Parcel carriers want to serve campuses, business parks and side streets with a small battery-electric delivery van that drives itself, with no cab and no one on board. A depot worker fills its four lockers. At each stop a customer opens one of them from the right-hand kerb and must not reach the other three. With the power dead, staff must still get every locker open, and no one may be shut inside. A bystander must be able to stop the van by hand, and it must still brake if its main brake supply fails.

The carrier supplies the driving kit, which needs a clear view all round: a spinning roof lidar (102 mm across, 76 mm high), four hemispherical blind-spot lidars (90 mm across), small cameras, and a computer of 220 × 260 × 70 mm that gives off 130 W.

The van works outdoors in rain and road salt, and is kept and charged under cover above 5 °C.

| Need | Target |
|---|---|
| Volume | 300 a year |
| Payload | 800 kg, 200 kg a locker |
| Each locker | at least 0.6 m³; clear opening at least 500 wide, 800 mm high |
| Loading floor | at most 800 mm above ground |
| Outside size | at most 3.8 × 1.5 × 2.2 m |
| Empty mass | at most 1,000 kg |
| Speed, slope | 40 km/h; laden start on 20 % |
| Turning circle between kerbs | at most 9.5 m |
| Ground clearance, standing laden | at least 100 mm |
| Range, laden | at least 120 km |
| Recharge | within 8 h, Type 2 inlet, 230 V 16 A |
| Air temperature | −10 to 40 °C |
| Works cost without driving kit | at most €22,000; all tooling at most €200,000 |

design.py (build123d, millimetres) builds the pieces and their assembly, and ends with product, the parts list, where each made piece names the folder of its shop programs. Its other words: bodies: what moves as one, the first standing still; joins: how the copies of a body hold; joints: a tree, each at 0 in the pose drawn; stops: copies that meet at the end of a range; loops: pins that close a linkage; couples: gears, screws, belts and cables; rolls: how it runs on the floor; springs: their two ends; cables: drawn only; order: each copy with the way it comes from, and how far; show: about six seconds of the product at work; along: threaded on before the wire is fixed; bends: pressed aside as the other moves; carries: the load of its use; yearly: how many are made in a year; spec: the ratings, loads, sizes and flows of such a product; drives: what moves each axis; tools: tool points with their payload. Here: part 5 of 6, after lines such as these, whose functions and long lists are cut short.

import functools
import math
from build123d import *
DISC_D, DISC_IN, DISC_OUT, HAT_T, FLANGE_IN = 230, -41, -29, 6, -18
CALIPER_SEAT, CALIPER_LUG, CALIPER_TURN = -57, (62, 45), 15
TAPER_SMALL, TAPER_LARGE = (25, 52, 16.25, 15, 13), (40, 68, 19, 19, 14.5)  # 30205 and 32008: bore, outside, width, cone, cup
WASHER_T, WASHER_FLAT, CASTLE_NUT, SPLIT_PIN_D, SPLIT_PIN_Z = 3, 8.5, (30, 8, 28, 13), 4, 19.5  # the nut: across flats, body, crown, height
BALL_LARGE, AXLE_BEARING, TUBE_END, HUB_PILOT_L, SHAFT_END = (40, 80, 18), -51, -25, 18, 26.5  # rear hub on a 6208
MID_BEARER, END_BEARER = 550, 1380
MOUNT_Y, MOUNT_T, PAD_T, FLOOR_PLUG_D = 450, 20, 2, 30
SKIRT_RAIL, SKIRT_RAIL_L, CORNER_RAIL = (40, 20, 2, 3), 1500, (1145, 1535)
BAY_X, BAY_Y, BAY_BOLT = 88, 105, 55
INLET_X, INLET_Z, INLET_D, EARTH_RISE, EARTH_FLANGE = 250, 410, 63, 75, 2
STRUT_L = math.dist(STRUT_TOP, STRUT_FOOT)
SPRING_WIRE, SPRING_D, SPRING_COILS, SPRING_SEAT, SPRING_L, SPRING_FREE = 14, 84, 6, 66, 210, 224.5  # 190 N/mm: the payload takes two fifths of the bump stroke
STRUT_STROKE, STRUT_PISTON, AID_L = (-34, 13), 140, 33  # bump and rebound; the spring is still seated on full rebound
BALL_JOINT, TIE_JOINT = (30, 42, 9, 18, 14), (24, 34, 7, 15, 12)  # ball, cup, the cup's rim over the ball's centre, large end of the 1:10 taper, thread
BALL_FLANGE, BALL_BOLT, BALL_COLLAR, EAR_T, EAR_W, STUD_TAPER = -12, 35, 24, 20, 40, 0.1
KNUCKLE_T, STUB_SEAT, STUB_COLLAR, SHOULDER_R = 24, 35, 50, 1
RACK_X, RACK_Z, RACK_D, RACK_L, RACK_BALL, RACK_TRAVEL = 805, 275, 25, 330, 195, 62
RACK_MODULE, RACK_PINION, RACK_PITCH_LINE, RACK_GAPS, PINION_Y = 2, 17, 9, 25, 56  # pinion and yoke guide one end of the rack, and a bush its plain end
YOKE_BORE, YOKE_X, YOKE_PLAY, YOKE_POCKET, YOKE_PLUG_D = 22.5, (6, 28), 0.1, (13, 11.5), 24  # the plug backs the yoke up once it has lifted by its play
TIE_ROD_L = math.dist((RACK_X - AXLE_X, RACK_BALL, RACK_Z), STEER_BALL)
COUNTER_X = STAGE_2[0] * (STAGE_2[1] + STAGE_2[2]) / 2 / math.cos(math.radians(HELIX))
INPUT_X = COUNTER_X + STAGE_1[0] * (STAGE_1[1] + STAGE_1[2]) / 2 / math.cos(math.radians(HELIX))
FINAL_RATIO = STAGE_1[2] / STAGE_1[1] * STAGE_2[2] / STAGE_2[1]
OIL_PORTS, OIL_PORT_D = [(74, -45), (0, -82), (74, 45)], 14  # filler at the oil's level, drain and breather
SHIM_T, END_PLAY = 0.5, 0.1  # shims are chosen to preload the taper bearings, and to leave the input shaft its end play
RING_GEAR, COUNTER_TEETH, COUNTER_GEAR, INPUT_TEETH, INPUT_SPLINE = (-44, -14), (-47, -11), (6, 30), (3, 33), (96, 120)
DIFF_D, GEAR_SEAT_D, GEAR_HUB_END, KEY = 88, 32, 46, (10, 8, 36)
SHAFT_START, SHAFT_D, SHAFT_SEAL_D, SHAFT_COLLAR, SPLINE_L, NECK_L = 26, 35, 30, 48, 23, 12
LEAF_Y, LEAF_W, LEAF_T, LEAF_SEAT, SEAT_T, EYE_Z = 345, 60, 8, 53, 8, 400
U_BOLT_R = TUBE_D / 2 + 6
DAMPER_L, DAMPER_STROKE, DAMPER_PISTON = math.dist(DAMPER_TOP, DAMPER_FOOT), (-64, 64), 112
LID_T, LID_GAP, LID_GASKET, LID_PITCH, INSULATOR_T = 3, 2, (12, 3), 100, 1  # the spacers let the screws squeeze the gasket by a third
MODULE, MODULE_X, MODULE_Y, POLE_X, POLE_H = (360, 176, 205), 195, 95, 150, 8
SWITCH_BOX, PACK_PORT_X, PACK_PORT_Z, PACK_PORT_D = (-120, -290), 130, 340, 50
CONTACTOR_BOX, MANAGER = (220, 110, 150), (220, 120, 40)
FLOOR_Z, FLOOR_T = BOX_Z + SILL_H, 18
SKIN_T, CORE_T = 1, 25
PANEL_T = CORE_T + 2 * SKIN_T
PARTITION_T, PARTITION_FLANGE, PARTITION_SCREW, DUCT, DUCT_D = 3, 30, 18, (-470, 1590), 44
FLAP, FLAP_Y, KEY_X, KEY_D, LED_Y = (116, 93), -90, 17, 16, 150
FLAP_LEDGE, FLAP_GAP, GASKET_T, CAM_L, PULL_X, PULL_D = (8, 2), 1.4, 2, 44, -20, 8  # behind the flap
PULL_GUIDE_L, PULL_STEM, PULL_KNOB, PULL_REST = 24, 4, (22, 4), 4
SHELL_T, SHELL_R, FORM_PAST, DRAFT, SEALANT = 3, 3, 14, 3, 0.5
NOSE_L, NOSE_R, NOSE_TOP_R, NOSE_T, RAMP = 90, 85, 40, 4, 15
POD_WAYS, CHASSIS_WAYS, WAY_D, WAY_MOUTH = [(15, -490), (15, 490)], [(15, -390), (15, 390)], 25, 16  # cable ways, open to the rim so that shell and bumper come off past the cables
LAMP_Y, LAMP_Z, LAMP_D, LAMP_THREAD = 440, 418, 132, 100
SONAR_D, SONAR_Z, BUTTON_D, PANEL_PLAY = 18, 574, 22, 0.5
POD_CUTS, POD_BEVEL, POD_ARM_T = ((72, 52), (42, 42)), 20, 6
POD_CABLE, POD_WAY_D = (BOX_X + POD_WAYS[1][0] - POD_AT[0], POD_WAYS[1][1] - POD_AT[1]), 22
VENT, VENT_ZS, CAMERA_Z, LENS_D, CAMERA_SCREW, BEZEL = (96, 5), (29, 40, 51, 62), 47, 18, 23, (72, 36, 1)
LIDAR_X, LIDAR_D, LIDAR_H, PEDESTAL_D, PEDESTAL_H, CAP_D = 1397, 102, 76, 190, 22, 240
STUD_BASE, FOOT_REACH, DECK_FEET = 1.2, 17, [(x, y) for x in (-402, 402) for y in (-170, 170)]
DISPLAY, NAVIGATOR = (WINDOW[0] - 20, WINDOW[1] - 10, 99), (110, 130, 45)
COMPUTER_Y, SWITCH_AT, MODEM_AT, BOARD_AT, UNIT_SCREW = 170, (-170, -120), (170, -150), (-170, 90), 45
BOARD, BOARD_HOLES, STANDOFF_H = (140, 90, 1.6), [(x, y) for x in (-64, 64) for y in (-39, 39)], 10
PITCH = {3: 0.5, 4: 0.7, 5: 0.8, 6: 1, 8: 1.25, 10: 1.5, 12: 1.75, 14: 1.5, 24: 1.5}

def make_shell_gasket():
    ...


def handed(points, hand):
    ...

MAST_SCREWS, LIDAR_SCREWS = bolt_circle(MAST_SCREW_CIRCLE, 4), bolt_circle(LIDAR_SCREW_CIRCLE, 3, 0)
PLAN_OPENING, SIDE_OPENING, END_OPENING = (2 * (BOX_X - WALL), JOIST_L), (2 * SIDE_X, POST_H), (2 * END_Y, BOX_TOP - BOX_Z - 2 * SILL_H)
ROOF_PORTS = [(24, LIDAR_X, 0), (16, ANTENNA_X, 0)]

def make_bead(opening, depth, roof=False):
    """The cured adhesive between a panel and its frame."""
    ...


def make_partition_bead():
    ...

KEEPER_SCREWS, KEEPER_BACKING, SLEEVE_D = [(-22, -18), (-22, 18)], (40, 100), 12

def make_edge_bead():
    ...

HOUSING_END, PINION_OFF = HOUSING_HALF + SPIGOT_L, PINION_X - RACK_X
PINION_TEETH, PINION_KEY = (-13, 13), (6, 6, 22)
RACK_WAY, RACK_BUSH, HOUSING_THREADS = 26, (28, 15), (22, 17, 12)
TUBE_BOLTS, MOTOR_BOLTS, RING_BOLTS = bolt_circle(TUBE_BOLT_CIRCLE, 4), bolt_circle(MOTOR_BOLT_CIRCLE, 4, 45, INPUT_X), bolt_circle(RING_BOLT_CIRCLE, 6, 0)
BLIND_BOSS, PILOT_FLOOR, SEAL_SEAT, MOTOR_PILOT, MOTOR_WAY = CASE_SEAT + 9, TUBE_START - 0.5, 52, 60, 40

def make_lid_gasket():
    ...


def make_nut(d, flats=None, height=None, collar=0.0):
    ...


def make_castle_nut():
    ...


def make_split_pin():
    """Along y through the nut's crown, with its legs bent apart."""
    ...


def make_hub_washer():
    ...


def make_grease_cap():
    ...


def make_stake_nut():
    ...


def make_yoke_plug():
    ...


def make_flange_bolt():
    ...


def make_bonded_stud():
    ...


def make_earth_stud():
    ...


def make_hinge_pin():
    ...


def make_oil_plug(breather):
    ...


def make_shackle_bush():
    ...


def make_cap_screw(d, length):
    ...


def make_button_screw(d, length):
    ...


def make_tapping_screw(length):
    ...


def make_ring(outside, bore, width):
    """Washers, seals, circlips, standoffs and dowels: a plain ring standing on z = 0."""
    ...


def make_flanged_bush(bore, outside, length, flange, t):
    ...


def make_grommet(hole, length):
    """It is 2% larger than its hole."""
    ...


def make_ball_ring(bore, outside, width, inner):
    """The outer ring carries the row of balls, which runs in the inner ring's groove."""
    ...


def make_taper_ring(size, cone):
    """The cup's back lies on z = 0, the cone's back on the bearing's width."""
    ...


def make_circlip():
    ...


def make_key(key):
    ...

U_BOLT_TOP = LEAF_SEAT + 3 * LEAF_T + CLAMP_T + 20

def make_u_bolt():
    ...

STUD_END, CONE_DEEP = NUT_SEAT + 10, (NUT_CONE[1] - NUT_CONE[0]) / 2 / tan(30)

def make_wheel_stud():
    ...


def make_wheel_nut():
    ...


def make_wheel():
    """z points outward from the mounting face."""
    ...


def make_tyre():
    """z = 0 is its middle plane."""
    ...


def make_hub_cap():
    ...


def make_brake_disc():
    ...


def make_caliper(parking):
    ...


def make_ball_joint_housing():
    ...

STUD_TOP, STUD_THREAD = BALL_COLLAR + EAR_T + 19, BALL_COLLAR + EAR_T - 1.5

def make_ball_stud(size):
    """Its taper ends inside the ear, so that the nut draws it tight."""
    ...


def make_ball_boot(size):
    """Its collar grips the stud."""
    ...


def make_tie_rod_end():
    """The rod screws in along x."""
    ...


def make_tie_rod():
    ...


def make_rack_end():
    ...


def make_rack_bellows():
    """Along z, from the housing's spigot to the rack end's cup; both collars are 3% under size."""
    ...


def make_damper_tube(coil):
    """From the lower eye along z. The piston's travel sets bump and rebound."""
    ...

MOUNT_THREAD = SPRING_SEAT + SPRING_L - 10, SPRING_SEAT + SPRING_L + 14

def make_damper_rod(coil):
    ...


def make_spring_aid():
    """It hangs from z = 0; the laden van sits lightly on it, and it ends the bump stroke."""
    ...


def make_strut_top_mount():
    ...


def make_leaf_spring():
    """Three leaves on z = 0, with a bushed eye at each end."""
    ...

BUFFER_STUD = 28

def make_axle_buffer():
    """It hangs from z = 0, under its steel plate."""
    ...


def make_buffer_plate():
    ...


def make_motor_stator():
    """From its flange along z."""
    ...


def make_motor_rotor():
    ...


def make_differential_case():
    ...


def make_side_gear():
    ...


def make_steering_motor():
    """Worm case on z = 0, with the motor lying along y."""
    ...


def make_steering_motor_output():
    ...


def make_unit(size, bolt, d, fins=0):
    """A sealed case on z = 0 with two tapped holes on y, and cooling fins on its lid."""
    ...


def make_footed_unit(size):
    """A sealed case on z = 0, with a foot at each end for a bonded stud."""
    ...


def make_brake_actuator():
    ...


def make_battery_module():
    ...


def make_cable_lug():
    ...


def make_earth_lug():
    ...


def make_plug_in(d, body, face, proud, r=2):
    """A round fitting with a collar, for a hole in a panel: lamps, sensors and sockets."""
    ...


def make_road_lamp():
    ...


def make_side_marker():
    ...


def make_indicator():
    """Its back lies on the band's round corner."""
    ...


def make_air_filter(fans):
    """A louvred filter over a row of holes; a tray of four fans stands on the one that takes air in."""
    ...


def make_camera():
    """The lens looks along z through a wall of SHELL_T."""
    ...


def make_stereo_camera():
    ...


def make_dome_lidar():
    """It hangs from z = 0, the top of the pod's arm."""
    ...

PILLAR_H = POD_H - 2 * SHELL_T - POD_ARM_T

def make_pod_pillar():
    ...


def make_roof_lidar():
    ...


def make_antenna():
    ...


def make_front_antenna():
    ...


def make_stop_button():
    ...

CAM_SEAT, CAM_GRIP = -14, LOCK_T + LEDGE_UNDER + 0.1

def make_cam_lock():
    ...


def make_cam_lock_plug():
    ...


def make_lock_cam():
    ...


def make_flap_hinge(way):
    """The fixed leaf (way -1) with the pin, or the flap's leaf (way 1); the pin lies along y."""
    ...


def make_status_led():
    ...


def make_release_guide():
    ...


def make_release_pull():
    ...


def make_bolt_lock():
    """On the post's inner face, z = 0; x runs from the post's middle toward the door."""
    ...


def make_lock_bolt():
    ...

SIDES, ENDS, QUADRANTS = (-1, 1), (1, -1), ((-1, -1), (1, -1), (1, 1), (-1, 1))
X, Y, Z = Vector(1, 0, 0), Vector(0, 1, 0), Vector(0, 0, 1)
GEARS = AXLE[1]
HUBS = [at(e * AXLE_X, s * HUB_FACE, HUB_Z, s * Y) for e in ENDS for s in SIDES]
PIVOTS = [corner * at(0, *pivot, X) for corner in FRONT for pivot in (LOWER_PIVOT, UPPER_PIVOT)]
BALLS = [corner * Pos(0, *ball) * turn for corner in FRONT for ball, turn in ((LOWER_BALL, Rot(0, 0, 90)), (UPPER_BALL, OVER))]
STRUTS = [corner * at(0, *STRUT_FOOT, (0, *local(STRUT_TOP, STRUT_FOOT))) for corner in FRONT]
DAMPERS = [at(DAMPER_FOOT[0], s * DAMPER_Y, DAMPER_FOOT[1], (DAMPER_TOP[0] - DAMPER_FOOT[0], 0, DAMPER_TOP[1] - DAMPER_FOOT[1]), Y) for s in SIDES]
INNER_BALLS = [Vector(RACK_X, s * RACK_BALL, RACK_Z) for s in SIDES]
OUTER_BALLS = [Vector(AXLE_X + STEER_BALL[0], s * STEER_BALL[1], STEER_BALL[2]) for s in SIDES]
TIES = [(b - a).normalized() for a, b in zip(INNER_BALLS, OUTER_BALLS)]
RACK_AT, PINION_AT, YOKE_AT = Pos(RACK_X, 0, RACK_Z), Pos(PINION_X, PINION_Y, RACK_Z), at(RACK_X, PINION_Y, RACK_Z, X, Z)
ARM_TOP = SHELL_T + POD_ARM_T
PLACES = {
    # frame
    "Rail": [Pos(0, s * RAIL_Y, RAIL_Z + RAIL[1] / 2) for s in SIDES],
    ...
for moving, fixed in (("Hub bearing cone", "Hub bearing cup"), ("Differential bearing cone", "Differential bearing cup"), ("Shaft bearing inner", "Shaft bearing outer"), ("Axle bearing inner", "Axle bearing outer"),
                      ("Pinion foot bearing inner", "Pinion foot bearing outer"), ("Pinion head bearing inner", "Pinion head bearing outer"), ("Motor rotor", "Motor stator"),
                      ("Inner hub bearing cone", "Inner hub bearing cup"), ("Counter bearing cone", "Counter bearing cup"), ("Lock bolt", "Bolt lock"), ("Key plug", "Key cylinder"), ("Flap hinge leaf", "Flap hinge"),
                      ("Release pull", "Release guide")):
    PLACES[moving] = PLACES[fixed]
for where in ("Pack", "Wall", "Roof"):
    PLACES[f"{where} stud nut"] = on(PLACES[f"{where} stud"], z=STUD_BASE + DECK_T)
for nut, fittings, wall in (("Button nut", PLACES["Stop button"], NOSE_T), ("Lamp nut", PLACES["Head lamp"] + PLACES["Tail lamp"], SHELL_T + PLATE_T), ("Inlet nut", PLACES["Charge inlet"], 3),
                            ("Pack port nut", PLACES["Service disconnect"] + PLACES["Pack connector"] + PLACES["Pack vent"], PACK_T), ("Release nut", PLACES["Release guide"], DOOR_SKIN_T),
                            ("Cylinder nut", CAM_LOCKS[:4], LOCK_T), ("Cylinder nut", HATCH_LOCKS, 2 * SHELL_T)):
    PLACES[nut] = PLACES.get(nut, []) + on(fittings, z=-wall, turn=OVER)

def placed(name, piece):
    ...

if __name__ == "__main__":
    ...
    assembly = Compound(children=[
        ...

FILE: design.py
        *placed("Ball stud nut", make_nut(14, 21, 12.8, 4.2)),  # Ball stud nut
        *placed("Tie stud nut", make_nut(12, collar=3.6)),  # Tie stud nut
        *placed("Strut foot nut", make_nut(12, collar=3.6)),  # Strut foot nut
        *placed("Strut top nut", make_nut(12, collar=3.6)),  # Strut top nut
        *placed("U bolt nut", make_nut(12, collar=3.6)),  # U bolt nut
        *placed("Leaf nut", make_nut(12, collar=3.6)),  # Leaf nut
        *placed("Damper nut", make_nut(12, collar=3.6)),  # Damper nut
        *placed("Pack nut", make_nut(10, collar=3)),  # Pack nut
        *placed("Buffer nut", make_nut(10, collar=3)),  # Buffer nut
        *placed("Earth nut", make_nut(6)),  # Earth nut
        *placed("Pack stud nut", make_nut(5, collar=1.5)),  # Pack stud nut
        *placed("Wall stud nut", make_nut(5, collar=1.5)),  # Wall stud nut
        *placed("Roof stud nut", make_nut(5, collar=1.5)),  # Roof stud nut
        *placed("Release nut", make_nut(8, 13, 4)),  # Release nut
        *placed("Tie rod nut", make_nut(14, 21, 7)),  # Tie rod nut
        *placed("Hub washer", make_hub_washer()),  # Hub washer
        *placed("Stub washer", make_ring(44, 25, 4)),  # Stub washer
        *placed("Ring gear bolt", make_cap_screw(10, 45)),  # Ring gear bolt
        *placed("Hinge foot screw", make_cap_screw(6, 12)),  # Hinge foot screw
        *placed("Dome screw", make_cap_screw(5, 10)),  # Dome screw
        *placed("Deck screw", make_cap_screw(5, 10)),  # Deck screw
        *placed("Keeper screw", make_cap_screw(5, 10)),  # Keeper screw
        *placed("Lidar screw", make_cap_screw(5, 25)),  # Lidar screw
        *placed("Board screw", make_cap_screw(3, 6)),  # Board screw
        *placed("Strap screw", make_button_screw(6, 40)),  # Strap screw
        *placed("Pedestal screw", make_button_screw(5, 30)),  # Pedestal screw
        *placed("Lidar cap screw", make_button_screw(5, 12)),  # Lidar cap screw
        *placed("Pod cover screw", make_button_screw(5, 10)),  # Pod cover screw
        *placed("Lid screw", make_button_screw(5, 10)),  # Lid screw
        *placed("Camera screw", make_button_screw(4, 10)),  # Camera screw
        *placed("Cap screw", make_tapping_screw(13)),  # Cap screw
        *placed("Drip screw", make_tapping_screw(13)),  # Drip screw
        *placed("Partition post screw", make_tapping_screw(13)),  # Partition post screw
        *placed("Partition foot screw", make_tapping_screw(19)),  # Partition foot screw
        *placed("Bolt lock screw", make_tapping_screw(13)),  # Bolt lock screw
        *placed("End shell screw", make_tapping_screw(13)),  # End shell screw
        *placed("Liner screw", make_tapping_screw(13)),  # Liner screw
        *placed("Skirt screw", make_tapping_screw(13)),  # Skirt screw
        *placed("Stay screw", make_tapping_screw(13)),  # Stay screw
        *placed("Plate screw", make_button_screw(5, 16)),  # Plate screw
        *placed("Tongue screw", make_button_screw(4, 6)),  # Tongue screw
        *placed("Pod screw", make_tapping_screw(19)),  # Pod screw
        *placed("Case dowel", make_ring(6, 0, 20)),  # Case dowel
        *placed("Standoff", make_ring(4.2, 3, STANDOFF_H)),  # Standoff
        *placed("Shaft bearing outer", make_ball_ring(25, 52, 15, False)),  # Shaft bearing outer
        *placed("Shaft bearing inner", make_ball_ring(25, 52, 15, True)),  # Shaft bearing inner
        *placed("Pinion foot bearing outer", make_ball_ring(15, 35, 11, False)),  # Pinion foot bearing outer
        *placed("Pinion foot bearing inner", make_ball_ring(15, 35, 11, True)),  # Pinion foot bearing inner
        *placed("Pinion head bearing outer", make_ball_ring(20, 42, 12, False)),  # Pinion head bearing outer
        *placed("Pinion head bearing inner", make_ball_ring(20, 42, 12, True)),  # Pinion head bearing inner
        *placed("Axle bearing outer", make_ball_ring(*BALL_LARGE, False)),  # Axle bearing outer
        *placed("Axle bearing inner", make_ball_ring(*BALL_LARGE, True)),  # Axle bearing inner
        *placed("Hub bearing cup", make_taper_ring(TAPER_SMALL, False)),  # Hub bearing cup
        *placed("Hub bearing cone", make_taper_ring(TAPER_SMALL, True)),  # Hub bearing cone
        *placed("Inner hub bearing cup", make_taper_ring(TAPER_LARGE, False)),  # Inner hub bearing cup
        *placed("Inner hub bearing cone", make_taper_ring(TAPER_LARGE, True)),  # Inner hub bearing cone
        *placed("Counter bearing cup", make_taper_ring(TAPER_SMALL, False)),  # Counter bearing cup
        *placed("Counter bearing cone", make_taper_ring(TAPER_SMALL, True)),  # Counter bearing cone
        *placed("Differential bearing cup", make_taper_ring(TAPER_LARGE, False)),  # Differential bearing cup
        *placed("Differential bearing cone", make_taper_ring(TAPER_LARGE, True)),  # Differential bearing cone
        *placed("Pivot bush", make_flanged_bush(20, 23, 21.5, 30, 1.5)),  # Pivot bush
        *placed("Rack bush", make_ring(RACK_BUSH[0], RACK_D + 0.06, RACK_BUSH[1])),  # Rack bush
        *placed("Hinge bush", make_flanged_bush(8, 10, 10, 15, 1)),  # Hinge bush
        *placed("Hub seal", make_ring(TAPER_LARGE[1], STUB_COLLAR, 7)),  # Hub seal
        *placed("Input seal", make_ring(MOTOR_WAY, 24, 7)),  # Input seal
        *placed("Differential shim", make_ring(50, 40.1, SHIM_T)),  # Differential shim
        *placed("Counter shim", make_ring(35, 25.1, SHIM_T)),  # Counter shim
        *placed("Input shim", make_ring(51.9, 42, SHIM_T)),  # Input shim
        *placed("Yoke plug", make_yoke_plug()),  # Yoke plug
        *placed("Oil plug", make_oil_plug(False)),  # Oil plug
        *placed("Breather", make_oil_plug(True)),  # Breather
        *placed("Hinge pin", make_hinge_pin()),  # Hinge pin
        *placed("Body bolt", make_flange_bolt()),  # Body bolt
        *placed("Floor plug", make_ring(1.02 * FLOOR_PLUG_D, 0, 12)),  # Floor plug
        *placed("Pack stud", make_bonded_stud()),  # Pack stud
        *placed("Wall stud", make_bonded_stud()),  # Wall stud
        *placed("Roof stud", make_bonded_stud()),  # Roof stud
        *placed("Earth stud", make_earth_stud()),  # Earth stud
        *placed("Shell gasket", make_shell_gasket()),  # Shell gasket
        *placed("Floor bead", make_bead(PLAN_OPENING, FLOOR_T)),  # Floor bead
        *placed("Roof bead", make_bead(PLAN_OPENING, PANEL_T, roof=True)),  # Roof bead
        *placed("Wall bead", make_bead(SIDE_OPENING, PANEL_T)),  # Wall bead
        *placed("End wall bead", make_bead(END_OPENING, PANEL_T)),  # End wall bead
        *placed("Partition bead", make_partition_bead()),  # Partition bead
        *placed("Edge bead", make_edge_bead()),  # Edge bead
        *placed("Lid gasket", make_lid_gasket()),  # Lid gasket
        *placed("Lid spacer", make_ring(10, 5.3, LID_GAP)),  # Lid spacer
        *placed("Way grommet", make_ring(1.02 * WAY_D, WAY_D - 4, NOSE_T + 3)),  # Way grommet
        *placed("Spring aid", make_spring_aid()),  # Spring aid
        *placed("Shaft seal", make_ring(52, SHAFT_SEAL_D, 7)),  # Shaft seal
        *placed("Circlip", make_circlip()),  # Circlip
        *placed("Strap sleeve", make_ring(SLEEVE_D, 6.4, CORE_T)),  # Strap sleeve
        *placed("Shackle bush", make_shackle_bush()),  # Shackle bush
        *placed("Gear key", make_key(KEY)),  # Gear key
        *placed("Pinion key", make_key(PINION_KEY)),  # Pinion key
        *placed("U bolt", make_u_bolt()),  # U bolt
        *placed("Wheel stud", make_wheel_stud()),  # Wheel stud
        *placed("Hub nut", make_castle_nut()),  # Hub nut
        *placed("Stub nut", make_stake_nut()),  # Stub nut
        *placed("Split pin", make_split_pin()),  # Split pin
        *placed("Grease cap", make_grease_cap()),  # Grease cap
        *placed("Shaft nut", make_stake_nut()),  # Shaft nut
        *placed("Wheel nut", make_wheel_nut()),  # Wheel nut
        *placed("Wheel", make_wheel()),  # Wheel
        *placed("Tyre", make_tyre()),  # Tyre
        *placed("Hub cap", make_hub_cap()),  # Hub cap
        *placed("Brake disc", make_brake_disc()),  # Brake disc
        *placed("Front caliper", make_caliper(False)),  # Front caliper
        *placed("Rear caliper", make_caliper(True)),  # Rear caliper
        *placed("Ball joint housing", make_ball_joint_housing()),  # Ball joint housing
        *placed("Ball joint stud", make_ball_stud(BALL_JOINT)),  # Ball joint stud
        *placed("Ball joint boot", make_ball_boot(BALL_JOINT)),  # Ball joint boot
        *placed("Tie rod end", make_tie_rod_end()),  # Tie rod end
        *placed("Tie rod stud", make_ball_stud(TIE_JOINT)),  # Tie rod stud
        *placed("Tie rod boot", make_ball_boot(TIE_JOINT)),  # Tie rod boot
        *placed("Rack end", make_rack_end()),  # Rack end
        *placed("Tie rod", make_tie_rod()),  # Tie rod
        *placed("Rack bellows", make_rack_bellows()),  # Rack bellows
        *placed("Strut tube", make_damper_tube(True)),  # Strut tube
        *placed("Strut rod", make_damper_rod(True)),  # Strut rod
        *placed("Damper tube", make_damper_tube(False)),  # Damper tube
        *placed("Damper rod", make_damper_rod(False)),  # Damper rod
        *placed("Strut top mount", make_strut_top_mount()),  # Strut top mount
        *placed("Leaf spring", make_leaf_spring()),  # Leaf spring
        *placed("Axle buffer", make_axle_buffer()),  # Axle buffer
        *placed("Buffer plate", make_buffer_plate()),  # Buffer plate
        *placed("Motor stator", make_motor_stator()),  # Motor stator
        *placed("Motor rotor", make_motor_rotor()),  # Motor rotor
        *placed("Differential case", make_differential_case()),  # Differential case
        *placed("Side gear", make_side_gear()),  # Side gear
        *placed("Steering motor", make_steering_motor()),  # Steering motor
        *placed("Steering motor output", make_steering_motor_output()),  # Steering motor output
        *placed("Battery module", make_battery_module()),  # Battery module
        *placed("Cable lug", make_cable_lug()),  # Cable lug
        *placed("Earth lug", make_earth_lug()),  # Earth lug
        *placed("Contactor box", make_footed_unit(CONTACTOR_BOX)),  # Contactor box
        *placed("Battery manager", make_footed_unit(MANAGER)),  # Battery manager
        *placed("Service disconnect", make_plug_in(PACK_PORT_D, 20, 70, 55, 8)),  # Service disconnect
        *placed("Pack connector", make_plug_in(PACK_PORT_D, 20, 66, 30)),  # Pack connector
        *placed("Pack vent", make_plug_in(PACK_PORT_D, 14, 62, 14, 4)),  # Pack vent
        *placed("Charge inlet", make_plug_in(INLET_D, 55, 84, 32, 5)),  # Charge inlet
        *placed("Brake actuator", make_brake_actuator()),  # Brake actuator
        *placed("Parking brake controller", make_unit((150, 150, 60), BAY_BOLT, 6)),  # Parking brake controller
        *placed("Vehicle controller", make_unit((150, 150, 45), BAY_BOLT, 6)),  # Vehicle controller
        *placed("Auxiliary battery", make_unit((150, 150, 150), BAY_BOLT, 6)),  # Auxiliary battery
        *placed("Inverter", make_unit((150, 150, 110), BAY_BOLT, 6, 12)),  # Inverter
        *placed("Distribution box", make_unit((150, 150, 90), BAY_BOLT, 6)),  # Distribution box
        *placed("Charger", make_unit((150, 150, 130), BAY_BOLT, 6, 12)),  # Charger
        *placed("Converter", make_unit((150, 150, 85), BAY_BOLT, 6, 12)),  # Converter
        *placed("Computer", make_unit((220, 260, 70), UNIT_SCREW, 5, 16)),  # Computer
        *placed("Network switch", make_unit((100, 160, 35), UNIT_SCREW, 5)),  # Network switch
        *placed("Modem", make_unit((80, 130, 30), UNIT_SCREW, 5)),  # Modem
        *placed("Navigation unit", make_footed_unit(NAVIGATOR)),  # Navigation unit
        *placed("Display", make_footed_unit(DISPLAY)),  # Display
        *placed("Stereo camera", make_stereo_camera()),  # Stereo camera
        *placed("Camera", make_camera()),  # Camera
        *placed("Dome lidar", make_dome_lidar()),  # Dome lidar
        *placed("Roof lidar", make_roof_lidar()),  # Roof lidar
        *placed("Antenna", make_antenna()),  # Antenna
        *placed("Front antenna", make_front_antenna()),  # Front antenna
        *placed("Pod pillar", make_pod_pillar()),  # Pod pillar
        *placed("Beacon", make_plug_in(SONAR_D - 0.2, 22, 26, 8, 6)),  # Beacon
        *placed("Sonar", make_plug_in(SONAR_D - 0.2, 9, 23, 2, 1)),  # Sonar
        *placed("Head lamp", make_road_lamp()),  # Head lamp
        *placed("Tail lamp", make_road_lamp()),  # Tail lamp
        *placed("Side marker", make_side_marker()),  # Side marker
        *placed("Indicator", make_indicator()),  # Indicator
        *placed("Filter fan", make_air_filter(True)),  # Filter fan
        *placed("Air filter", make_air_filter(False)),  # Air filter
        *placed("Stop button", make_stop_button()),  # Stop button
        *placed("Status lamp", make_status_led()),  # Status lamp
        *placed("Key cylinder", make_cam_lock()),  # Key cylinder
        *placed("Key plug", make_cam_lock_plug()),  # Key plug
        *placed("Lock tongue", make_lock_cam()),  # Lock tongue
        *placed("Flap hinge", make_flap_hinge(-1)),  # Flap hinge
        *placed("Flap hinge leaf", make_flap_hinge(1)),  # Flap hinge leaf
        *placed("Release pull", make_release_pull()),  # Release pull
        *placed("Release guide", make_release_guide()),  # Release guide
        *placed("Cylinder nut", make_nut(KEY_D, 20, 3)),  # Cylinder nut
        *placed("Button nut", make_nut(BUTTON_D, 27, 6)),  # Button nut
        *placed("Pack port nut", make_nut(PACK_PORT_D, 60, 8)),  # Pack port nut
        *placed("Inlet nut", make_nut(INLET_D, 75, 8)),  # Inlet nut
        *placed("Lamp nut", make_nut(LAMP_THREAD, 116, 10)),  # Lamp nut
        *placed("Duct grommet", make_grommet(DUCT_D, PANEL_T)),  # Duct grommet
        *placed("Partition grommet", make_grommet(DUCT_D, PARTITION_T + 3)),  # Partition grommet
        *placed("Roof grommet", make_grommet(ROOF_PORTS[0][0], PANEL_T)),  # Roof grommet
        *placed("Antenna grommet", make_grommet(ROOF_PORTS[1][0], PANEL_T)),  # Antenna grommet
        *placed("Pod grommet", make_grommet(POD_WAY_D, ARM_TOP)),  # Pod grommet
        *placed("Door grommet", make_grommet(8, 5)),  # Door grommet
        *placed("Marker grommet", make_grommet(8, SKIRT_RAIL[0])),  # Marker grommet
        *placed("Bolt lock", make_bolt_lock()),  # Bolt lock
        *placed("Lock bolt", make_lock_bolt()),  # Lock bolt
    ])


# ======== The product ========

TURQUOISE, BLACK, CHASSIS = "#7fbfd2 paint", "#0d0d14 paint", "#17171a paint"


def made(material, finish, *names):
    return {name: {"folder": name.lower().replace(" ", "_"), "material": material, "finish": finish} for name in names}


def threads(male, d, a, b, *centres, pitch=None, axis="z"):
    place = (lambda u, v, w: [u, v, w]) if axis == "z" else (lambda u, v, w: [w, u, v])
    return [{"male": male, "d": d, "pitch": pitch or PITCH[d], "from": place(*centre, a), "to": place(*centre, b)} for centre in centres or [(0, 0)]]


def unit(name, material, finish, grams, tapped_holes=()):
    return {"bought": name, "material": material, "finish": finish, "grams": grams, **({"threads": tapped_holes} if tapped_holes else {})}


ADHESIVE = "elastic polyurethane adhesive sealant, gunned into the joint"
BAY_THREADS, DECK_THREADS = threads(False, 6, 0, 14, (0, -BAY_BOLT), (0, BAY_BOLT)), threads(False, 5, 0, 14, (0, -UNIT_SCREW), (0, UNIT_SCREW))
PIECES = {
    **made("structural steel S355", CHASSIS, "Rail", "Bumper beam", "Cross member", "Bearer", "Damper bridge", "Battery beam", "Bulkhead", "Bulkhead web", "Body mount", "Damper ear",
           "Spring hanger", "Shackle hanger", "Shackle eye", "Shackle", "Lower wishbone", "Upper wishbone", "Pivot tube", "Axle tube", "Tube flange", "Axle ear", "Spring saddle",
           "Brake plate", "Spring clamp", "Spring seat", "Bearing housing", "Buffer bracket", "Lamp bracket"),
    **made("mild steel S235", CHASSIS, "Skirt rail", "Corner rail", "Equipment tray", "Bumper bracket", "Inlet bracket", "Middle stay", "Corner stay A", "Corner stay B", "Battery tray",
           "Battery corner", "Battery corner cap", "Battery stringer", "Battery flange"),
    **made("mild steel S235", "zinc steel", "Hinge backing", "Keeper", "Keeper backing"),
    **made("hardened shaft steel", "ground steel", "Pivot spindle"),
    **made("spring steel", "red paint", "Coil spring"),
    **made("spring steel", "steel", "Yoke spring"),
    **made("phosphor bronze", "bronze", "Rack yoke"),
    **made("cast steel", CHASSIS, "Right knuckle", "Left knuckle"),
    **made("alloy steel 42CrMo4", "blackened steel", "Stub axle", "Half shaft"),
    **made("steel C45", "blackened steel", "Front hub", "Rear hub"),
    **made("steel C45", "ground steel", "Rack"),
    **made("case-hardening steel 16MnCr5", "ground steel", "Steering pinion", "Input shaft", "Countershaft", "Counter gear", "Ring gear"),
    **made("aluminium 6061-T6", "aluminium", "Rack housing"),
    **made("aluminium 6061-T6", BLACK, "Lidar pedestal"),
    **made("aluminium A356", "aluminium", "Motor side case", "Cover side case"),
    **made("copper", "tin", "Short busbar"),
    **made("aluminium 6063-T6", TURQUOISE, "Sill", "Door sill", "Roof rail", "Front lintel", "Rear lintel", "End sill", "End rail", "Corner post", "Hinge post", "Lock post", "Wall post", "Joist", "Cleat", "Drip rail"),
    **made("aluminium 6063-T6", "aluminium", "Corner trim", "Top trim", "Door stile", "Door rail", "Hatch lip"),
    **made("aluminium 5052-H32", TURQUOISE, "Wall skin", "End wall skin", "Roof skin", "Door skin", "Key flap", "Camera bezel", "Corner cap A", "Corner cap B"),
    **made("aluminium 5052-H32", "aluminium", "Door liner", "Partition", "Battery lid", "Pod arm", "Lidar mast", "Electronics deck"),
    **made("aluminium 5052-H32", BLACK, "Lidar cap", "Wheel liner"),
    **made("aluminium 5052-H32", "#cfe6cf paint", "Number plate"),
    **made("foam", "white plastic", "Wall core", "End wall core", "Roof core", "Door core"),
    **made("plywood", "dark grey paint", "Floor"),
    **made("rubber EPDM", "black rubber", "Side seal", "Cross seal"),
    **made("foam", "black rubber", "Flap gasket"),
    **made("PET", "white plastic", "Mount pad"),
    **made("PC V0", "black plastic", "Lid insulator"),
    **made("stainless steel 304", "chrome", "Hinge strap", "Hinge foot"),
    **made("ASA", TURQUOISE, "End shell", "Lock plate", "Pod tray A", "Pod tray B", "Front right pod cover", "Front left pod cover", "Rear right pod cover", "Rear left pod cover"),
    **made("ASA", "black plastic", "Grip", "Door corner", "Roof box"),
    **made("ABS", BLACK, "Bumper", "Middle skirt", "Hatch", "Front right skirt", "Front left skirt", "Rear right skirt", "Rear left skirt"),
    **made("ABS", "black plastic", "Hatch liner", "Plate holder"),

    **made("acrylic", "#0b0b10 plastic", "Dark band", "Badge"),
    **made("FR4", "green plastic", "Lock and lamp board"),
    "Spindle bolt": {"bought": "ISO4017 M12x25"},
    "Tube bolt": {"bought": "ISO4017 M12x30"},
    "Strut foot bolt": {"bought": "ISO4017 M12x110"},
    "Strut top bolt": {"bought": "ISO4017 M12x60"},
    "Damper bolt": {"bought": "ISO4017 M12x60"},
    "Leaf bolt": {"bought": "ISO4017 M12x90"},
    "Front caliper bolt": {"bought": "ISO4017 M10x35"},
    "Rear caliper bolt": {"bought": "ISO4017 M10x25"},
    "Pack bolt": {"bought": "ISO4017 M10x25"},
    "Steering motor bolt": {"bought": "ISO4017 M10x30"},
    "Ball joint bolt": {"bought": "ISO4017 M10x20"},
    "Pole bolt": {"bought": "ISO4017 M8x16"},
    "Rack housing bolt": {"bought": "ISO4017 M8x20"},
    "Case bolt": {"bought": "ISO4017 M8x25"},
    "Motor bolt": {"bought": "ISO4017 M8x25"},
    "Unit bolt": {"bought": "ISO4017 M6x12"},
    "Ball stud nut": {"bought": "ISO10511 M14x1.5"},
    "Tie stud nut": {"bought": "ISO7040 M12"},
    "Strut foot nut": {"bought": "ISO7040 M12"},
    "Strut top nut": {"bought": "ISO7040 M12"},
    "U bolt nut": {"bought": "ISO7040 M12"},
    "Leaf nut": {"bought": "ISO7040 M12"},
    "Damper nut": {"bought": "ISO7040 M12"},
    "Pack nut": {"bought": "ISO7040 M10"},
    "Buffer nut": {"bought": "ISO7040 M10"},
    "Earth nut": {"bought": "ISO4032 M6"},
    "Pack stud nut": {"bought": "ISO7040 M5"},
    "Wall stud nut": {"bought": "ISO7040 M5"},
    "Roof stud nut": {"bought": "ISO7040 M5"},
    "Release nut": {"bought": "ISO4035 M8"},
    "Tie rod nut": {"bought": "ISO4035 M14x1.5"},
    "Stub nut": unit("flanged hub nut M24 x 1.5 with a self-locking collar", "steel", "zinc steel", 58, threads(False, 24, 0, 13)),
    "Stub washer": {"bought": "ISO7089 M24"},
    "Ring gear bolt": {"bought": "ISO4762 M10x45"},
    "Hinge foot screw": {"bought": "ISO4762 M6x12"},
    "Dome screw": {"bought": "ISO4762 M5x10"},
    "Deck screw": {"bought": "ISO4762 M5x10"},
    "Keeper screw": {"bought": "ISO4762 M5x10"},
    "Lidar screw": {"bought": "ISO4762 M5x25"},
    "Board screw": {"bought": "ISO4762 M3x6"},
    "Strap screw": {"bought": "ISO7380 M6x40", "finish": "stainless steel"},
    "Pedestal screw": {"bought": "ISO7380 M5x30", "finish": "blackened steel"},
    "Lidar cap screw": {"bought": "ISO7380 M5x12", "finish": "blackened steel"},
    "Pod cover screw": {"bought": "ISO7380 M5x10", "finish": "stainless steel"},
    "Lid screw": {"bought": "ISO7380 M5x10", "finish": "stainless steel"},
    "Camera screw": {"bought": "ISO7380 M4x10", "finish": "blackened steel"},
    "Cap screw": {"bought": "TAPPING 4.8x13"},
    "Drip screw": {"bought": "TAPPING 4.8x13"},
    "Partition post screw": {"bought": "TAPPING 4.8x13"},
    "Partition foot screw": {"bought": "TAPPING 4.8x19"},
    "Bolt lock screw": {"bought": "TAPPING 4.8x13"},
    "End shell screw": {"bought": "TAPPING 4.8x13"},
    "Liner screw": {"bought": "TAPPING 4.8x13"},
    "Skirt screw": {"bought": "TAPPING 4.8x13", "finish": "blackened steel"},
    "Stay screw": {"bought": "TAPPING 4.8x13", "finish": "blackened steel"},
    "Plate screw": {"bought": "ISO7380 M5x16", "finish": "stainless steel"},
    "Tongue screw": {"bought": "ISO7380 M4x6"},
    "Pod screw": {"bought": "TAPPING 4.8x19"},
    "Case dowel": {"bought": "ISO2338 6x20"},
    "Standoff": {"bought": "STANDOFF M3x10"},
    "Shaft bearing outer": unit("BEARING 6205", "bearing steel 100Cr6", "ground steel", 90),
    "Shaft bearing inner": unit("BEARING 6205", "bearing steel 100Cr6", "ground steel", 38),
    "Pinion foot bearing outer": unit("BEARING 6202", "bearing steel 100Cr6", "ground steel", 31),
    "Pinion foot bearing inner": unit("BEARING 6202", "bearing steel 100Cr6", "ground steel", 14),
    "Pinion head bearing outer": unit("BEARING 6004", "bearing steel 100Cr6", "ground steel", 48),
    "Pinion head bearing inner": unit("BEARING 6004", "bearing steel 100Cr6", "ground steel", 21),
    "Axle bearing outer": unit("sealed ball bearing 6208-2RS, 40 x 80 x 18", "bearing steel 100Cr6", "ground steel", 260),
    "Axle bearing inner": unit("sealed ball bearing 6208-2RS, 40 x 80 x 18", "bearing steel 100Cr6", "ground steel", 110),
    "Hub bearing cup": unit("taper roller bearing 30205, 25 x 52 x 16.25", "bearing steel 100Cr6", "ground steel", 50),
    "Hub bearing cone": unit("taper roller bearing 30205, 25 x 52 x 16.25", "bearing steel 100Cr6", "ground steel", 100),
    "Inner hub bearing cup": unit("taper roller bearing 32008, 40 x 68 x 19", "bearing steel 100Cr6", "ground steel", 90),
    "Inner hub bearing cone": unit("taper roller bearing 32008, 40 x 68 x 19", "bearing steel 100Cr6", "ground steel", 180),
    "Counter bearing cup": unit("taper roller bearing 30205, 25 x 52 x 16.25", "bearing steel 100Cr6", "ground steel", 50),
    "Counter bearing cone": unit("taper roller bearing 30205, 25 x 52 x 16.25", "bearing steel 100Cr6", "ground steel", 100),
    "Differential bearing cup": unit("taper roller bearing 32008, 40 x 68 x 19", "bearing steel 100Cr6", "ground steel", 90),
    "Differential bearing cone": unit("taper roller bearing 32008, 40 x 68 x 19", "bearing steel 100Cr6", "ground steel", 180),
    "Pivot bush": unit("flanged plain bush 20 x 23 x 21.5, flange 30, plastic", "filled pa6 with solid lubricant", "dark grey plastic", 4),
    "Rack bush": unit("plain bush 25 x 28 x 15, plastic", "filled pa6 with solid lubricant", "dark grey plastic", 3),
    "Hinge bush": unit("flanged plain bush 8 x 10 x 10, flange 15, plastic", "filled pa6 with solid lubricant", "dark grey plastic", 1),
    "Hub seal": unit("radial shaft seal 50 x 68 x 7", "rubber NBR", "black rubber", 20),
    "Input seal": unit("radial shaft seal 24 x 40 x 7", "rubber NBR", "black rubber", 10),
    "Differential shim": unit("shim ring 40 x 50 x 0.5, DIN 988", "steel", "steel", 3),
    "Counter shim": unit("shim ring 25 x 35 x 0.5, DIN 988", "steel", "steel", 2),
    "Input shim": unit("shim ring 42 x 52 x 0.5, DIN 988", "steel", "steel", 3),
    "Yoke plug": unit("hexagon socket screw plug M24 x 1.5 x 9 with locking patch", "steel", "zinc steel", 26, threads(True, YOKE_PLUG_D, 0, 9)),
    "Oil plug": unit("hexagon oil plug M14 x 1.5 with bonded seal", "steel", "zinc steel", 28, threads(True, OIL_PORT_D, 0, -12)),
    "Breather": unit("gearbox breather plug M14 x 1.5 with bonded seal", "steel", "zinc steel", 40, threads(True, OIL_PORT_D, 0, -12)),
    "Hinge pin": unit("grooved pin 8 x 70, grooved at one end", "stainless steel 304", "stainless steel", 28),
    "Body bolt": unit("hexagon flange bolt M12 x 25, class 8.8, with locking patch", "steel", "zinc steel", 48, threads(True, 12, 0, -25)),
    "Floor plug": unit("ribbed rubber plug for a 30 hole", "rubber EPDM", "black rubber", 9),
    "Pack stud": unit("bonding stud M5 x 10 on a 28 base", "stainless steel 304", "stainless steel", 7, threads(True, 5, STUD_BASE, STUD_BASE + 10)),
    "Wall stud": unit("bonding stud M5 x 10 on a 28 base", "stainless steel 304", "stainless steel", 7, threads(True, 5, STUD_BASE, STUD_BASE + 10)),
    "Roof stud": unit("bonding stud M5 x 10 on a 28 base", "stainless steel 304", "stainless steel", 7, threads(True, 5, STUD_BASE, STUD_BASE + 10)),
    "Earth stud": unit("earthing weld stud M6 x 12 with a 13 contact flange, capped while the frame is coated", "steel", "zinc steel", 5, threads(True, 6, EARTH_FLANGE, EARTH_FLANGE + 12)),
    "Shell gasket": unit("self-adhesive closed-cell EPDM foam strip 4 x 3", "foam", "black rubber", 10),
    "Floor bead": unit(ADHESIVE, "polyurethane resin", "black rubber", 370),
    "Roof bead": unit(ADHESIVE, "polyurethane resin", TURQUOISE, 690),
    "Wall bead": unit(ADHESIVE, "polyurethane resin", TURQUOISE, 530),
    "End wall bead": unit(ADHESIVE, "polyurethane resin", "black rubber", 270),
    "Partition bead": unit(ADHESIVE, "polyurethane resin", "black rubber", 130),
    "Edge bead": unit(ADHESIVE, "polyurethane resin", "black rubber", 15),
    "Lid gasket": unit("self-adhesive closed-cell EPDM foam strip 12 x 3", "foam", "black rubber", 18),
    "Lid spacer": unit("spacer washer 5.3 x 10 x 2", "stainless steel 304", "stainless steel", 1),
    "Way grommet": unit("slit cable grommet for a 25 hole", "rubber EPDM", "black rubber", 2),
    "Spring aid": unit("microcellular polyurethane spring aid 42 x 33, for a 16 rod", "foam", "#e0c880 plastic", 17),
    "Shaft seal": unit("radial shaft seal 30 x 52 x 7", "rubber NBR", "black rubber", 18),
    "Circlip": unit("internal circlip 80 x 2.5, DIN 472", "spring steel", "blackened steel", 22) | {"flexible": True},
    "Strap sleeve": unit("spacer sleeve 6.4 x 12 x 25", "aluminium", "aluminium", 5),
    "Shackle bush": unit("rubber-bonded spring eye bush 12 x 30 x 60", "steel", "zinc steel", 140),
    "Gear key": unit("parallel key 10 x 8 x 36, DIN 6885", "steel C45", "ground steel", 21),
    "Pinion key": unit("parallel key 6 x 6 x 22, DIN 6885", "steel C45", "ground steel", 6),
    "U bolt": unit("round U-bolt M12 for 70 tube, class 10.9", "steel", "zinc steel", 290, threads(True, 12, U_BOLT_TOP, U_BOLT_TOP - 40, (-U_BOLT_R, 0), (U_BOLT_R, 0))),
    "Wheel stud": unit("knurled wheel stud M12 x 1.5, class 10.9", "steel", "zinc steel", 45, threads(True, 12, -HAT_T, STUD_END, pitch=1.5)),
    "Hub washer": unit("hardened spindle washer 20 x 37 x 3 with a flat in its hole", "steel", "blackened steel", 18),
    "Hub nut": unit("thin castle nut M20 x 1.5, DIN 937", "steel", "zinc steel", 35, threads(False, 20, 0, CASTLE_NUT[3], pitch=1.5)),
    "Split pin": unit("opened split pin ISO1234 4 x 36", "steel", "zinc steel", 4) | {"set": True},
    "Grease cap": unit("pressed grease cap 52", "steel", "zinc steel", 38),
    "Shaft nut": unit("flanged hub nut M24 x 1.5 with a self-locking collar", "steel", "zinc steel", 58, threads(False, 24, 0, 13)),
    "Wheel nut": unit("closed wheel nut M12 x 1.5 with 60 degree cone", "steel", "chrome", 35, threads(False, 12, -CONE_DEEP, 13, pitch=1.5)),
    "Wheel": unit("cast alloy wheel 13 x 4.5J ET35, 4 x 100, with tyre 165/65 R13, load index 81", "aluminium A356", "#d9d9de paint", 5400),
    "Tyre": unit("cast alloy wheel 13 x 4.5J ET35, 4 x 100, with tyre 165/65 R13, load index 81", "rubber NR", "black rubber", 6600),
    "Hub cap": unit("wheel centre cap 60", "ABS", "#d9d9de paint", 15),
    "Brake disc": unit("brake disc 230 x 12, 4 x 100", "cast iron", "cast iron", 3400),
    "Front caliper": unit("floating hydraulic brake caliper with pads, 38 piston", "ductile iron", "zinc steel", 2600, threads(False, 10, CALIPER_SEAT, DISC_IN - 1, CALIPER_LUG, *handed([CALIPER_LUG], -1))),
    "Rear caliper": unit("floating hydraulic brake caliper with pads and 12 V parking motor", "ductile iron", "zinc steel", 3100, threads(False, 10, CALIPER_SEAT, DISC_IN - 1, CALIPER_LUG, *handed([CALIPER_LUG], -1))),
    "Ball joint housing": unit("flanged suspension ball joint with boot, ball 30, taper 18 at 1:10, M14 x 1.5", "steel", "blackened steel", 370, threads(False, 10, BALL_FLANGE, BALL_FLANGE - 12, (-BALL_BOLT, 0), (BALL_BOLT, 0))),
    "Ball joint stud": unit("flanged suspension ball joint with boot, ball 30, taper 18 at 1:10, M14 x 1.5", "steel", "ground steel", 190, threads(True, 14, STUD_TOP, STUD_THREAD)),
    "Ball joint boot": unit("flanged suspension ball joint with boot, ball 30, taper 18 at 1:10, M14 x 1.5", "rubber CR", "black rubber", 5),
    "Tie rod end": unit("tie rod end ball joint M14 x 1.5 with boot, taper 15 at 1:10, M12", "steel", "blackened steel", 230, threads(False, 14, 66, 26, pitch=1.5, axis="x")),
    "Tie rod stud": unit("tie rod end ball joint M14 x 1.5 with boot, taper 15 at 1:10, M12", "steel", "ground steel", 115, threads(True, 12, STUD_TOP, STUD_THREAD)),
    "Tie rod boot": unit("tie rod end ball joint M14 x 1.5 with boot, taper 15 at 1:10, M12", "rubber CR", "black rubber", 4),
    "Rack end": unit("axial ball joint with tie rod, M12 to M14 x 1.5", "steel", "blackened steel", 220, threads(True, 12, RACK_L / 2 - RACK_BALL, RACK_L / 2 - RACK_BALL - 16)),
    "Tie rod": unit("axial ball joint with tie rod, M12 to M14 x 1.5", "steel", "blackened steel", 210, threads(True, 14, TIE_ROD_L - 34, TIE_ROD_L - 84, pitch=1.5)),
    "Rack bellows": unit("steering rack bellows 44 to 34, eight folds, 130 stroke, with clips", "rubber CR", "black rubber", 45),
    "Strut tube": unit("coil-over hydraulic damper, 336 between eyes, 47 stroke", "steel", BLACK, 1500),
    "Strut rod": unit("coil-over hydraulic damper, 336 between eyes, 47 stroke", "steel", "chrome", 450, threads(True, 14, MOUNT_THREAD[0], MOUNT_THREAD[1] - 3, pitch=1.5)),
    "Damper tube": unit("hydraulic damper with buffers, 329 between eyes, 128 stroke", "steel", BLACK, 1200),
    "Damper rod": unit("hydraulic damper with buffers, 329 between eyes, 128 stroke", "steel", "chrome", 450),
    "Strut top mount": unit("bushed top eye with spring seat for a coil-over, M14 x 1.5", "steel", BLACK, 520, threads(False, 14, *MOUNT_THREAD, pitch=1.5)),
    "Leaf spring": unit("three-leaf spring 800 x 60 with bushed eyes and centre bolt, 125 N/mm", "spring steel", CHASSIS, 7400),
    "Axle buffer": unit("rubber buffer 50 x 50 with an M10 stud", "rubber NR", "black rubber", 100),
    "Buffer plate": unit("rubber buffer 50 x 50 with an M10 stud", "steel", "zinc steel", 55, threads(True, 10, 0, BUFFER_STUD)),
    "Motor stator": unit("permanent-magnet traction motor 72 V, 7.5 kW, 40 N m rated, 120 N m peak, 5000 rpm, JIS D 2001 socket 20 x 18 x 1, with resolver and thermistor", "aluminium", "aluminium", 17000),
    "Motor rotor": unit("permanent-magnet traction motor 72 V, 7.5 kW, 40 N m rated, 120 N m peak, 5000 rpm, JIS D 2001 socket 20 x 18 x 1, with resolver and thermistor", "steel", "steel", 7000),
    "Differential case": unit("open bevel differential gearbox, 1200 N m, JIS D 2001 sockets 28 x 26 x 1", "ductile iron", "cast iron", 3000, threads(False, 10, RING_GEAR[1], 0, *RING_BOLTS)),
    "Side gear": unit("open bevel differential gearbox, 1200 N m, JIS D 2001 sockets 28 x 26 x 1", "steel", "ground steel", 500),
    "Steering motor": unit("steering worm gear motor 12 V 400 W, 18:1, with driver and two-channel absolute angle sensor", "aluminium", "dark grey paint", 3600),
    "Steering motor output": unit("steering worm gear motor 12 V 400 W, 18:1, with driver and two-channel absolute angle sensor", "steel", "steel", 500),
    "Battery module": unit("LFP battery module, 6 cells, 19.2 V 240 Ah, with thermistors and sensing harness", "aluminium", "#2f62b5 plastic", 29000, threads(False, 8, MODULE[2] + POLE_H, MODULE[2] - 8, (-POLE_X, 0), (POLE_X, 0))),
    "Cable lug": unit("crimped cable lug 50 mm2, M8", "copper", "tin", 25),
    "Earth lug": unit("crimped ring terminal 2.5 mm2, M6", "copper", "tin", 3),
    "Contactor box": unit("battery disconnect unit: two 300 A contactors, 300 A fuse, precharge resistor and shunt", "PA6-GF30 V0", "black plastic", 3200),
    "Battery manager": unit("battery management and protection unit for 24 LFP cells, CAN", "aluminium", "aluminium", 700),
    "Service disconnect": unit("manual service disconnect with 350 A fuse, M50 x 1.5", "PA6-GF30 V0", "orange plastic", 350, threads(True, PACK_PORT_D, 0, -20, pitch=1.5)),
    "Pack connector": unit("keyed panel connector, two poles 300 A and 12 signal pins, M50 x 1.5", "PA6-GF30 V0", "orange plastic", 250, threads(True, PACK_PORT_D, 0, -20, pitch=1.5)),
    "Pack vent": unit("pressure-equalising vent with burst disc, M50 x 1.5", "PA6-GF30 V0", "black plastic", 60, threads(True, PACK_PORT_D, 0, -14, pitch=1.5)),
    "Charge inlet": unit("vehicle charge inlet IEC 62196 Type 2, 230 V 16 A, with cap, M63 x 1.5", "PA6-GF30 V0", "black plastic", 450, threads(True, INLET_D, 0, -55, pitch=1.5)),
    "Brake actuator": unit("electric tandem brake master cylinder 12 V 350 W with pressure sensor", "aluminium", "aluminium", 4300, BAY_THREADS),
    "Parking brake controller": unit("parking brake controller 12 V, two channels, two supply inputs, stop input and a capacitor store that applies both calipers", "aluminium", "aluminium", 1300, BAY_THREADS),
    "Vehicle controller": unit("vehicle controller 12 V, four CAN buses, two-channel stop input", "aluminium", "aluminium", 800, BAY_THREADS),
    "Auxiliary battery": unit("LFP battery 12.8 V 30 Ah with protection, thermistor and fuse box", "aluminium", "black plastic", 4200, BAY_THREADS),
    "Inverter": unit("traction inverter 72 V, 350 A peak, CAN", "aluminium", "aluminium", 4200, BAY_THREADS),
    "Distribution box": unit("fused distribution box 100 V 300 A", "aluminium", "orange plastic", 1800, BAY_THREADS),
    "Charger": unit("on-board charger 230 V to 87.6 V, 3.3 kW", "aluminium", "aluminium", 4500, BAY_THREADS),
    "Converter": unit("DC-DC converter 72 V to 13.8 V, 1.5 kW", "aluminium", "aluminium", 2500, BAY_THREADS),
    "Computer": unit("sealed, fan-cooled driving computer 12 V 130 W, 16 camera links", "aluminium", "dark grey paint", 4200, DECK_THREADS),
    "Network switch": unit("automotive Ethernet switch 12 V 8 W, 8 ports with power", "aluminium", "black paint", 500, DECK_THREADS),
    "Modem": unit("5G modem 12 V 8 W with antennas", "aluminium", "black paint", 350, DECK_THREADS),
    "Navigation unit": unit("satellite and inertial navigation unit 12 V 5 W, two antenna inputs", "aluminium", "aluminium", 500),
    "Display": unit("sealed LED message display 12 V 30 W", "aluminium", "black plastic", 3500),
    "Stereo camera": unit("stereo camera 12 V 4 W, sealed", "PC", "black plastic", 260),
    "Camera": unit("automotive camera 12 V 1.5 W, coaxial link", "aluminium", "black plastic", 60, threads(False, 4, -SHELL_T, -SHELL_T - 7, (-CAMERA_SCREW, 0), (CAMERA_SCREW, 0))),
    "Dome lidar": unit("hemispherical blind-spot lidar 12 V 12 W", "aluminium", "#0b0b10 plastic", 850),
    "Roof lidar": unit("32-beam spinning lidar 12 V 12 W, 10 Hz", "aluminium", "#0b0b10 plastic", 900, threads(False, 5, 0, 12, *LIDAR_SCREWS) + threads(False, 5, LIDAR_H, LIDAR_H - 12, *LIDAR_SCREWS)),
    "Antenna": unit("satellite antenna 150, adhesive base", "ASA", TURQUOISE, 380),
    "Front antenna": unit("satellite antenna 100, adhesive base", "ASA", "black plastic", 170),
    "Pod pillar": unit("hexagon standoff M5 x 78, male and female", "aluminium", "aluminium", 11, threads(True, 5, 0, 0.5 - POD_ARM_T) + threads(False, 5, PILLAR_H, PILLAR_H - 12)),
    "Beacon": unit("status beacon 12 V 1 W, adhesive collar", "PC", "#bfe8f0 plastic", 15),
    "Sonar": unit("ultrasonic sensor 12 V, adhesive collar", "PBT-GF30", "black plastic", 15),
    "Head lamp": unit("round LED head lamp 12 V 15 W with aiming screws in its bezel, M100 x 2", "PC", "#e8e8ea plastic", 450, threads(True, LAMP_THREAD, 0, -45, pitch=2)),
    "Tail lamp": unit("round LED tail, stop and reversing lamp 12 V, 3 W each, four leads, M100 x 2", "PC", "#b01818 plastic", 300, threads(True, LAMP_THREAD, 0, -45, pitch=2)),
    "Side marker": unit("LED side marker 12 V 0.5 W, adhesive base", "PC", "#e6e2dc plastic", 15),
    "Indicator": unit("smoked LED direction indicator 12 V 3 W, adhesive base", "PC", "#26262e plastic", 20),
    "Filter fan": unit("filter fan tray with four 40 mm fans, 12 V 12 W, 55 m3/h through its washable filter, IP54, adhesive frame", "PC", "black plastic", 190),
    "Air filter": unit("louvred vent 40 x 172 with washable filter, IP54, adhesive frame", "PC", "black plastic", 30),
    "Stop button": unit("emergency stop button 22 mm, 40 mm head, two NC contacts", "PA6", "red plastic", 60, threads(True, BUTTON_D, 0, -47, pitch=1)),
    "Status lamp": unit("LED 5 mm with resistor, 12 V", "PC", "dark grey plastic", 1),
    "Key cylinder": unit("key cylinder M16 x 1 with square drive, 180 degrees", "zinc", "chrome", 16, threads(True, KEY_D, 0, -12, pitch=1)),
    "Key plug": unit("key cylinder M16 x 1 with square drive, 180 degrees", "zinc", "chrome", 11, threads(False, 4, CAM_SEAT - 1.8, CAM_SEAT + 6)),
    "Lock tongue": unit("cranked lock tongue 44, with ramps and a 6 square", "steel", "zinc steel", 12),
    "Flap hinge": unit("small bonded flap hinge 30 x 26", "stainless steel 304", "chrome", 6),
    "Flap hinge leaf": unit("small bonded flap hinge 30 x 26", "stainless steel 304", "chrome", 6),
    "Release guide": unit("pull knob with M8 guide and push-pull release cable, 12 stroke", "steel", "zinc steel", 7, threads(True, PULL_D, 0, -PULL_GUIDE_L)),
    "Release pull": unit("pull knob with M8 guide and push-pull release cable, 12 stroke", "steel", "red paint", 12),
    "Cylinder nut": unit("panel nut M16 x 1", "steel", "zinc steel", 4, threads(False, KEY_D, 0, 3, pitch=1)),
    "Button nut": unit("panel nut M22 x 1", "PA6", "black plastic", 2, threads(False, BUTTON_D, 0, 6, pitch=1)),
    "Pack port nut": unit("panel nut M50 x 1.5", "PA6", "black plastic", 10, threads(False, PACK_PORT_D, 0, 8, pitch=1.5)),
    "Inlet nut": unit("panel nut M63 x 1.5", "PA6", "black plastic", 15, threads(False, INLET_D, 0, 8, pitch=1.5)),
    "Lamp nut": unit("panel nut M100 x 2", "PA6", "black plastic", 35, threads(False, LAMP_THREAD, 0, 10, pitch=2)),
    "Duct grommet": unit("cable grommet with sleeve 44 x 27", "rubber EPDM", "black rubber", 12),
    "Partition grommet": unit("cable grommet with sleeve 44 x 6", "rubber EPDM", "black rubber", 4),
    "Roof grommet": unit("cable grommet with sleeve 24 x 27", "rubber EPDM", "black rubber", 6),
    "Antenna grommet": unit("cable grommet with sleeve 16 x 27", "rubber EPDM", "black rubber", 4),
    "Pod grommet": unit("cable grommet with sleeve 22 x 9", "rubber EPDM", "black rubber", 2),
    "Door grommet": unit("cable grommet with sleeve 8 x 5", "rubber EPDM", "black rubber", 1),
    "Marker grommet": unit("cable grommet with sleeve 8 x 40", "rubber EPDM", "black rubber", 2),
    "Bolt lock": unit("bolt lock with gear motor 12 V 10 W, bevelled and sprung shut, with door switch, release knob and cable release", "steel", "zinc steel", 190),
    "Lock bolt": unit("bolt lock with gear motor 12 V 10 W, bevelled and sprung shut, with door switch, release knob and cable release", "steel", "stainless steel", 40),
}


def every(*names):
    return [f"{name}-{k + 1}" for name in names for k in range(len(PLACES[name]))]


def share(k, parts, *names):
    """The k-th of equal shares of each piece's copies: one side, one corner or one door."""
    return [copy for name in names for j, copy in enumerate(every(name)) if j * parts // len(PLACES[name]) == k]


def place_of(copy):
    name, number = copy.rsplit("-", 1)
    return PLACES[name][int(number) - 1]


def xyz(v):
    return [round(c, 4) + 0 for c in Vector(v)]


def spot(place, *point):
    return xyz((place * Pos(*point)).position)


def heading(place, way=Z):
    return xyz((place * Pos(way)).position - place.position)


# ---- Bodies and joints

SIDE_NAMES = ("right", "left")
ARM_PIECES, WHEEL_PIECES = ("Pivot tube", "Pivot bush", "Ball joint housing", "Ball joint bolt"), ("Wheel stud", "Brake disc", "Wheel", "Tyre", "Wheel nut", "Hub cap")
RACK_PER_DEGREE, RACK_STOP = math.pi * RACK_MODULE * RACK_PINION / 360, RACK_L / 2 - HOUSING_END
STEER_RANGE = round(RACK_TRAVEL / RACK_PER_DEGREE)
BODIES = {
    "chassis": every("Rail"),
    "steering pinion": every("Steering pinion", "Pinion key", "Pinion foot bearing inner", "Pinion head bearing inner", "Steering motor output"),
    "rack": every("Rack", "Rack end"),
    "rear axle": every("Motor side case", "Cover side case", "Case bolt", "Case dowel", "Motor stator", "Motor bolt", "Shaft bearing outer", "Input shim", "Counter bearing cup", "Differential bearing cup", "Shaft seal",
                       "Input seal", "Oil plug", "Breather", "Axle tube", "Tube flange", "Tube bolt", "Axle ear", "Spring saddle", "Spring seat", "Bearing housing", "Brake plate", "Axle bearing outer", "Circlip",
                       "Leaf spring", "Spring clamp", "U bolt", "U bolt nut", "Rear caliper", "Rear caliper bolt") + share(0, 2, "Damper bolt", "Damper nut"),
    "differential": every("Differential case", "Differential shim", "Ring gear", "Ring gear bolt", "Differential bearing cone"),
    "countershaft": every("Countershaft", "Counter gear", "Gear key", "Counter shim", "Counter bearing cone"),
    "motor rotor": every("Motor rotor", "Input shaft", "Shaft bearing inner"),
}
JOINTS, LOOPS, STOPS, SPRINGS, DRIVES, BENDS = [], [], [], [], [], []


def joint(name, kind, parent, body, point, axis, travel=None, **more):
    JOINTS.append({"name": name, "type": kind, "on": parent, "moves": body, "at": xyz(point), "axis": xyz(Vector(axis).normalized()), **({"range": travel} if travel else {}), **more})


joint("steering", "hinge", "chassis", "steering pinion", PINION_AT.position, Z, [-STEER_RANGE, STEER_RANGE])
joint("rack", "slide", "chassis", "rack", RACK_AT.position, Y, [-RACK_STOP, RACK_STOP])
joint("rear suspension", "hinge", "chassis", "rear axle", (-MID_BEARER, 0, EYE_Z), Y, [-7, 7], flexes="Leaf spring-1")
joint("traction", "hinge", "rear axle", "differential", GEARS.position, Y)
for name, x in (("countershaft", COUNTER_X), ("motor rotor", INPUT_X)):
    joint(name, "hinge", "rear axle", name, spot(GEARS, x, 0, 0), Y)
for k, (side, s) in enumerate(zip(SIDE_NAMES, SIDES)):
    lower, upper, knuckle, tie, strut, piston = (f"{side} {part}" for part in ("lower wishbone", "upper wishbone", "knuckle", "tie rod", "strut tube", "strut rod"))
    BODIES |= {
        lower: share(k, 2, "Lower wishbone", "Strut foot bolt", "Strut foot nut") + share(2 * k, 4, *ARM_PIECES),
        upper: share(k, 2, "Upper wishbone") + share(2 * k + 1, 4, *ARM_PIECES),
        knuckle: every(f"{side.title()} knuckle") + share(k, 2, "Ball joint stud", "Ball joint boot", "Ball stud nut", "Tie rod stud", "Tie rod boot", "Tie stud nut", "Stub axle", "Stub washer", "Stub nut",
                                                          "Inner hub bearing cone", "Hub bearing cone", "Hub washer", "Hub nut", "Split pin", "Front caliper", "Front caliper bolt"),
        tie: share(k, 2, "Tie rod", "Tie rod nut", "Tie rod end"),
        strut: share(k, 2, "Strut tube", "Coil spring"),
        piston: share(k, 2, "Strut rod", "Strut top mount", "Spring aid"),
        f"front {side} wheel": share(k, 2, "Front hub", "Hub seal", "Inner hub bearing cup", "Hub bearing cup", "Grease cap") + share(k, 4, *WHEEL_PIECES),
        f"rear {side} wheel": share(k, 2, "Half shaft", "Side gear", "Axle bearing inner", "Rear hub", "Shaft nut") + share(k + 2, 4, *WHEEL_PIECES),
        f"{side} damper tube": share(k, 2, "Damper tube"),
        f"{side} damper rod": share(k, 2, "Damper rod"),
    }
    low_ball, high_ball = BALLS[2 * k].position, BALLS[2 * k + 1].position
    joint(f"{side} suspension", "hinge", "chassis", lower, PIVOTS[2 * k].position, s * X, [-4.3, 11])  # the strut's stroke
    joint(upper, "hinge", "chassis", upper, PIVOTS[2 * k + 1].position, s * X, [-16, 16])
    joint(f"{side} kingpin", "ball", lower, knuckle, low_ball, high_ball - low_ball, {"tilt": [-14, 14], "lean": [-14, 14], "turn": [-38, 38]})
    joint(tie, "ball", "rack", tie, INNER_BALLS[k], TIES[k], {"tilt": [-24, 24], "lean": [-24, 24], "turn": [-10, 10]})
    joint(f"{side} strut foot", "hinge", lower, strut, STRUTS[k].position, s * X, [-12, 12])
    joint(f"{side} strut", "slide", strut, piston, STRUTS[k].position, heading(STRUTS[k]), list(STRUT_STROKE))
    joint(f"{side} damper foot", "hinge", "rear axle", f"{side} damper tube", DAMPERS[k].position, Y, [-9, 9])
    joint(f"{side} damper", "slide", f"{side} damper tube", f"{side} damper rod", DAMPERS[k].position, heading(DAMPERS[k]), list(DAMPER_STROKE))
    joint(f"front {side} wheel", "hinge", knuckle, f"front {side} wheel", HUBS[k].position, Y)
    joint(f"rear {side} wheel", "hinge", "rear axle", f"rear {side} wheel", HUBS[k + 2].position, Y)
    LOOPS += [{"between": [upper, knuckle], "type": "ball", "at": xyz(high_ball), "axis": xyz(Z)}, {"between": [tie, knuckle], "type": "ball", "at": xyz(OUTER_BALLS[k]), "axis": xyz(Z)},
              {"between": [piston, "chassis"], "at": spot(STRUTS[k], 0, 0, STRUT_L), "axis": xyz(X)}, {"between": [f"{side} damper rod", "chassis"], "at": spot(DAMPERS[k], 0, 0, DAMPER_L), "axis": xyz(Y)}]
    SPRINGS.append({"copy": f"Rack bellows-{k + 1}", "from": ["chassis", spot(PLACES["Rack bellows"][k], 0, 0, 0)], "to": ["rack", xyz(INNER_BALLS[k])]})
    STOPS.append({"joint": "rack", "at": -s * RACK_STOP, "between": [f"Rack end-{k + 1}", "Rack housing-1"]})
    BENDS.append(share(k, 2, "Axle buffer", "Spring clamp"))
    SPRINGS.append({"copy": f"Coil spring-{k + 1}", "from": [strut, spot(STRUTS[k], 0, 0, SPRING_SEAT)], "to": [piston, spot(STRUTS[k], 0, 0, SPRING_SEAT + SPRING_L)]})
# 40 km/h. The motor has no brake of its own: the rear calipers' parking motors hold the wheels
DRIVES.append({"joint": "traction", "by": every("Motor stator", "Motor rotor"), "rated": round(40 * FINAL_RATIO * 0.95), "peak": round(120 * FINAL_RATIO * 0.95), "speed": 2340, "brake": True})
DRIVES.append({"joint": "steering", "by": every("Steering motor", "Steering motor output"), "rated": 25, "peak": 75, "speed": 180})
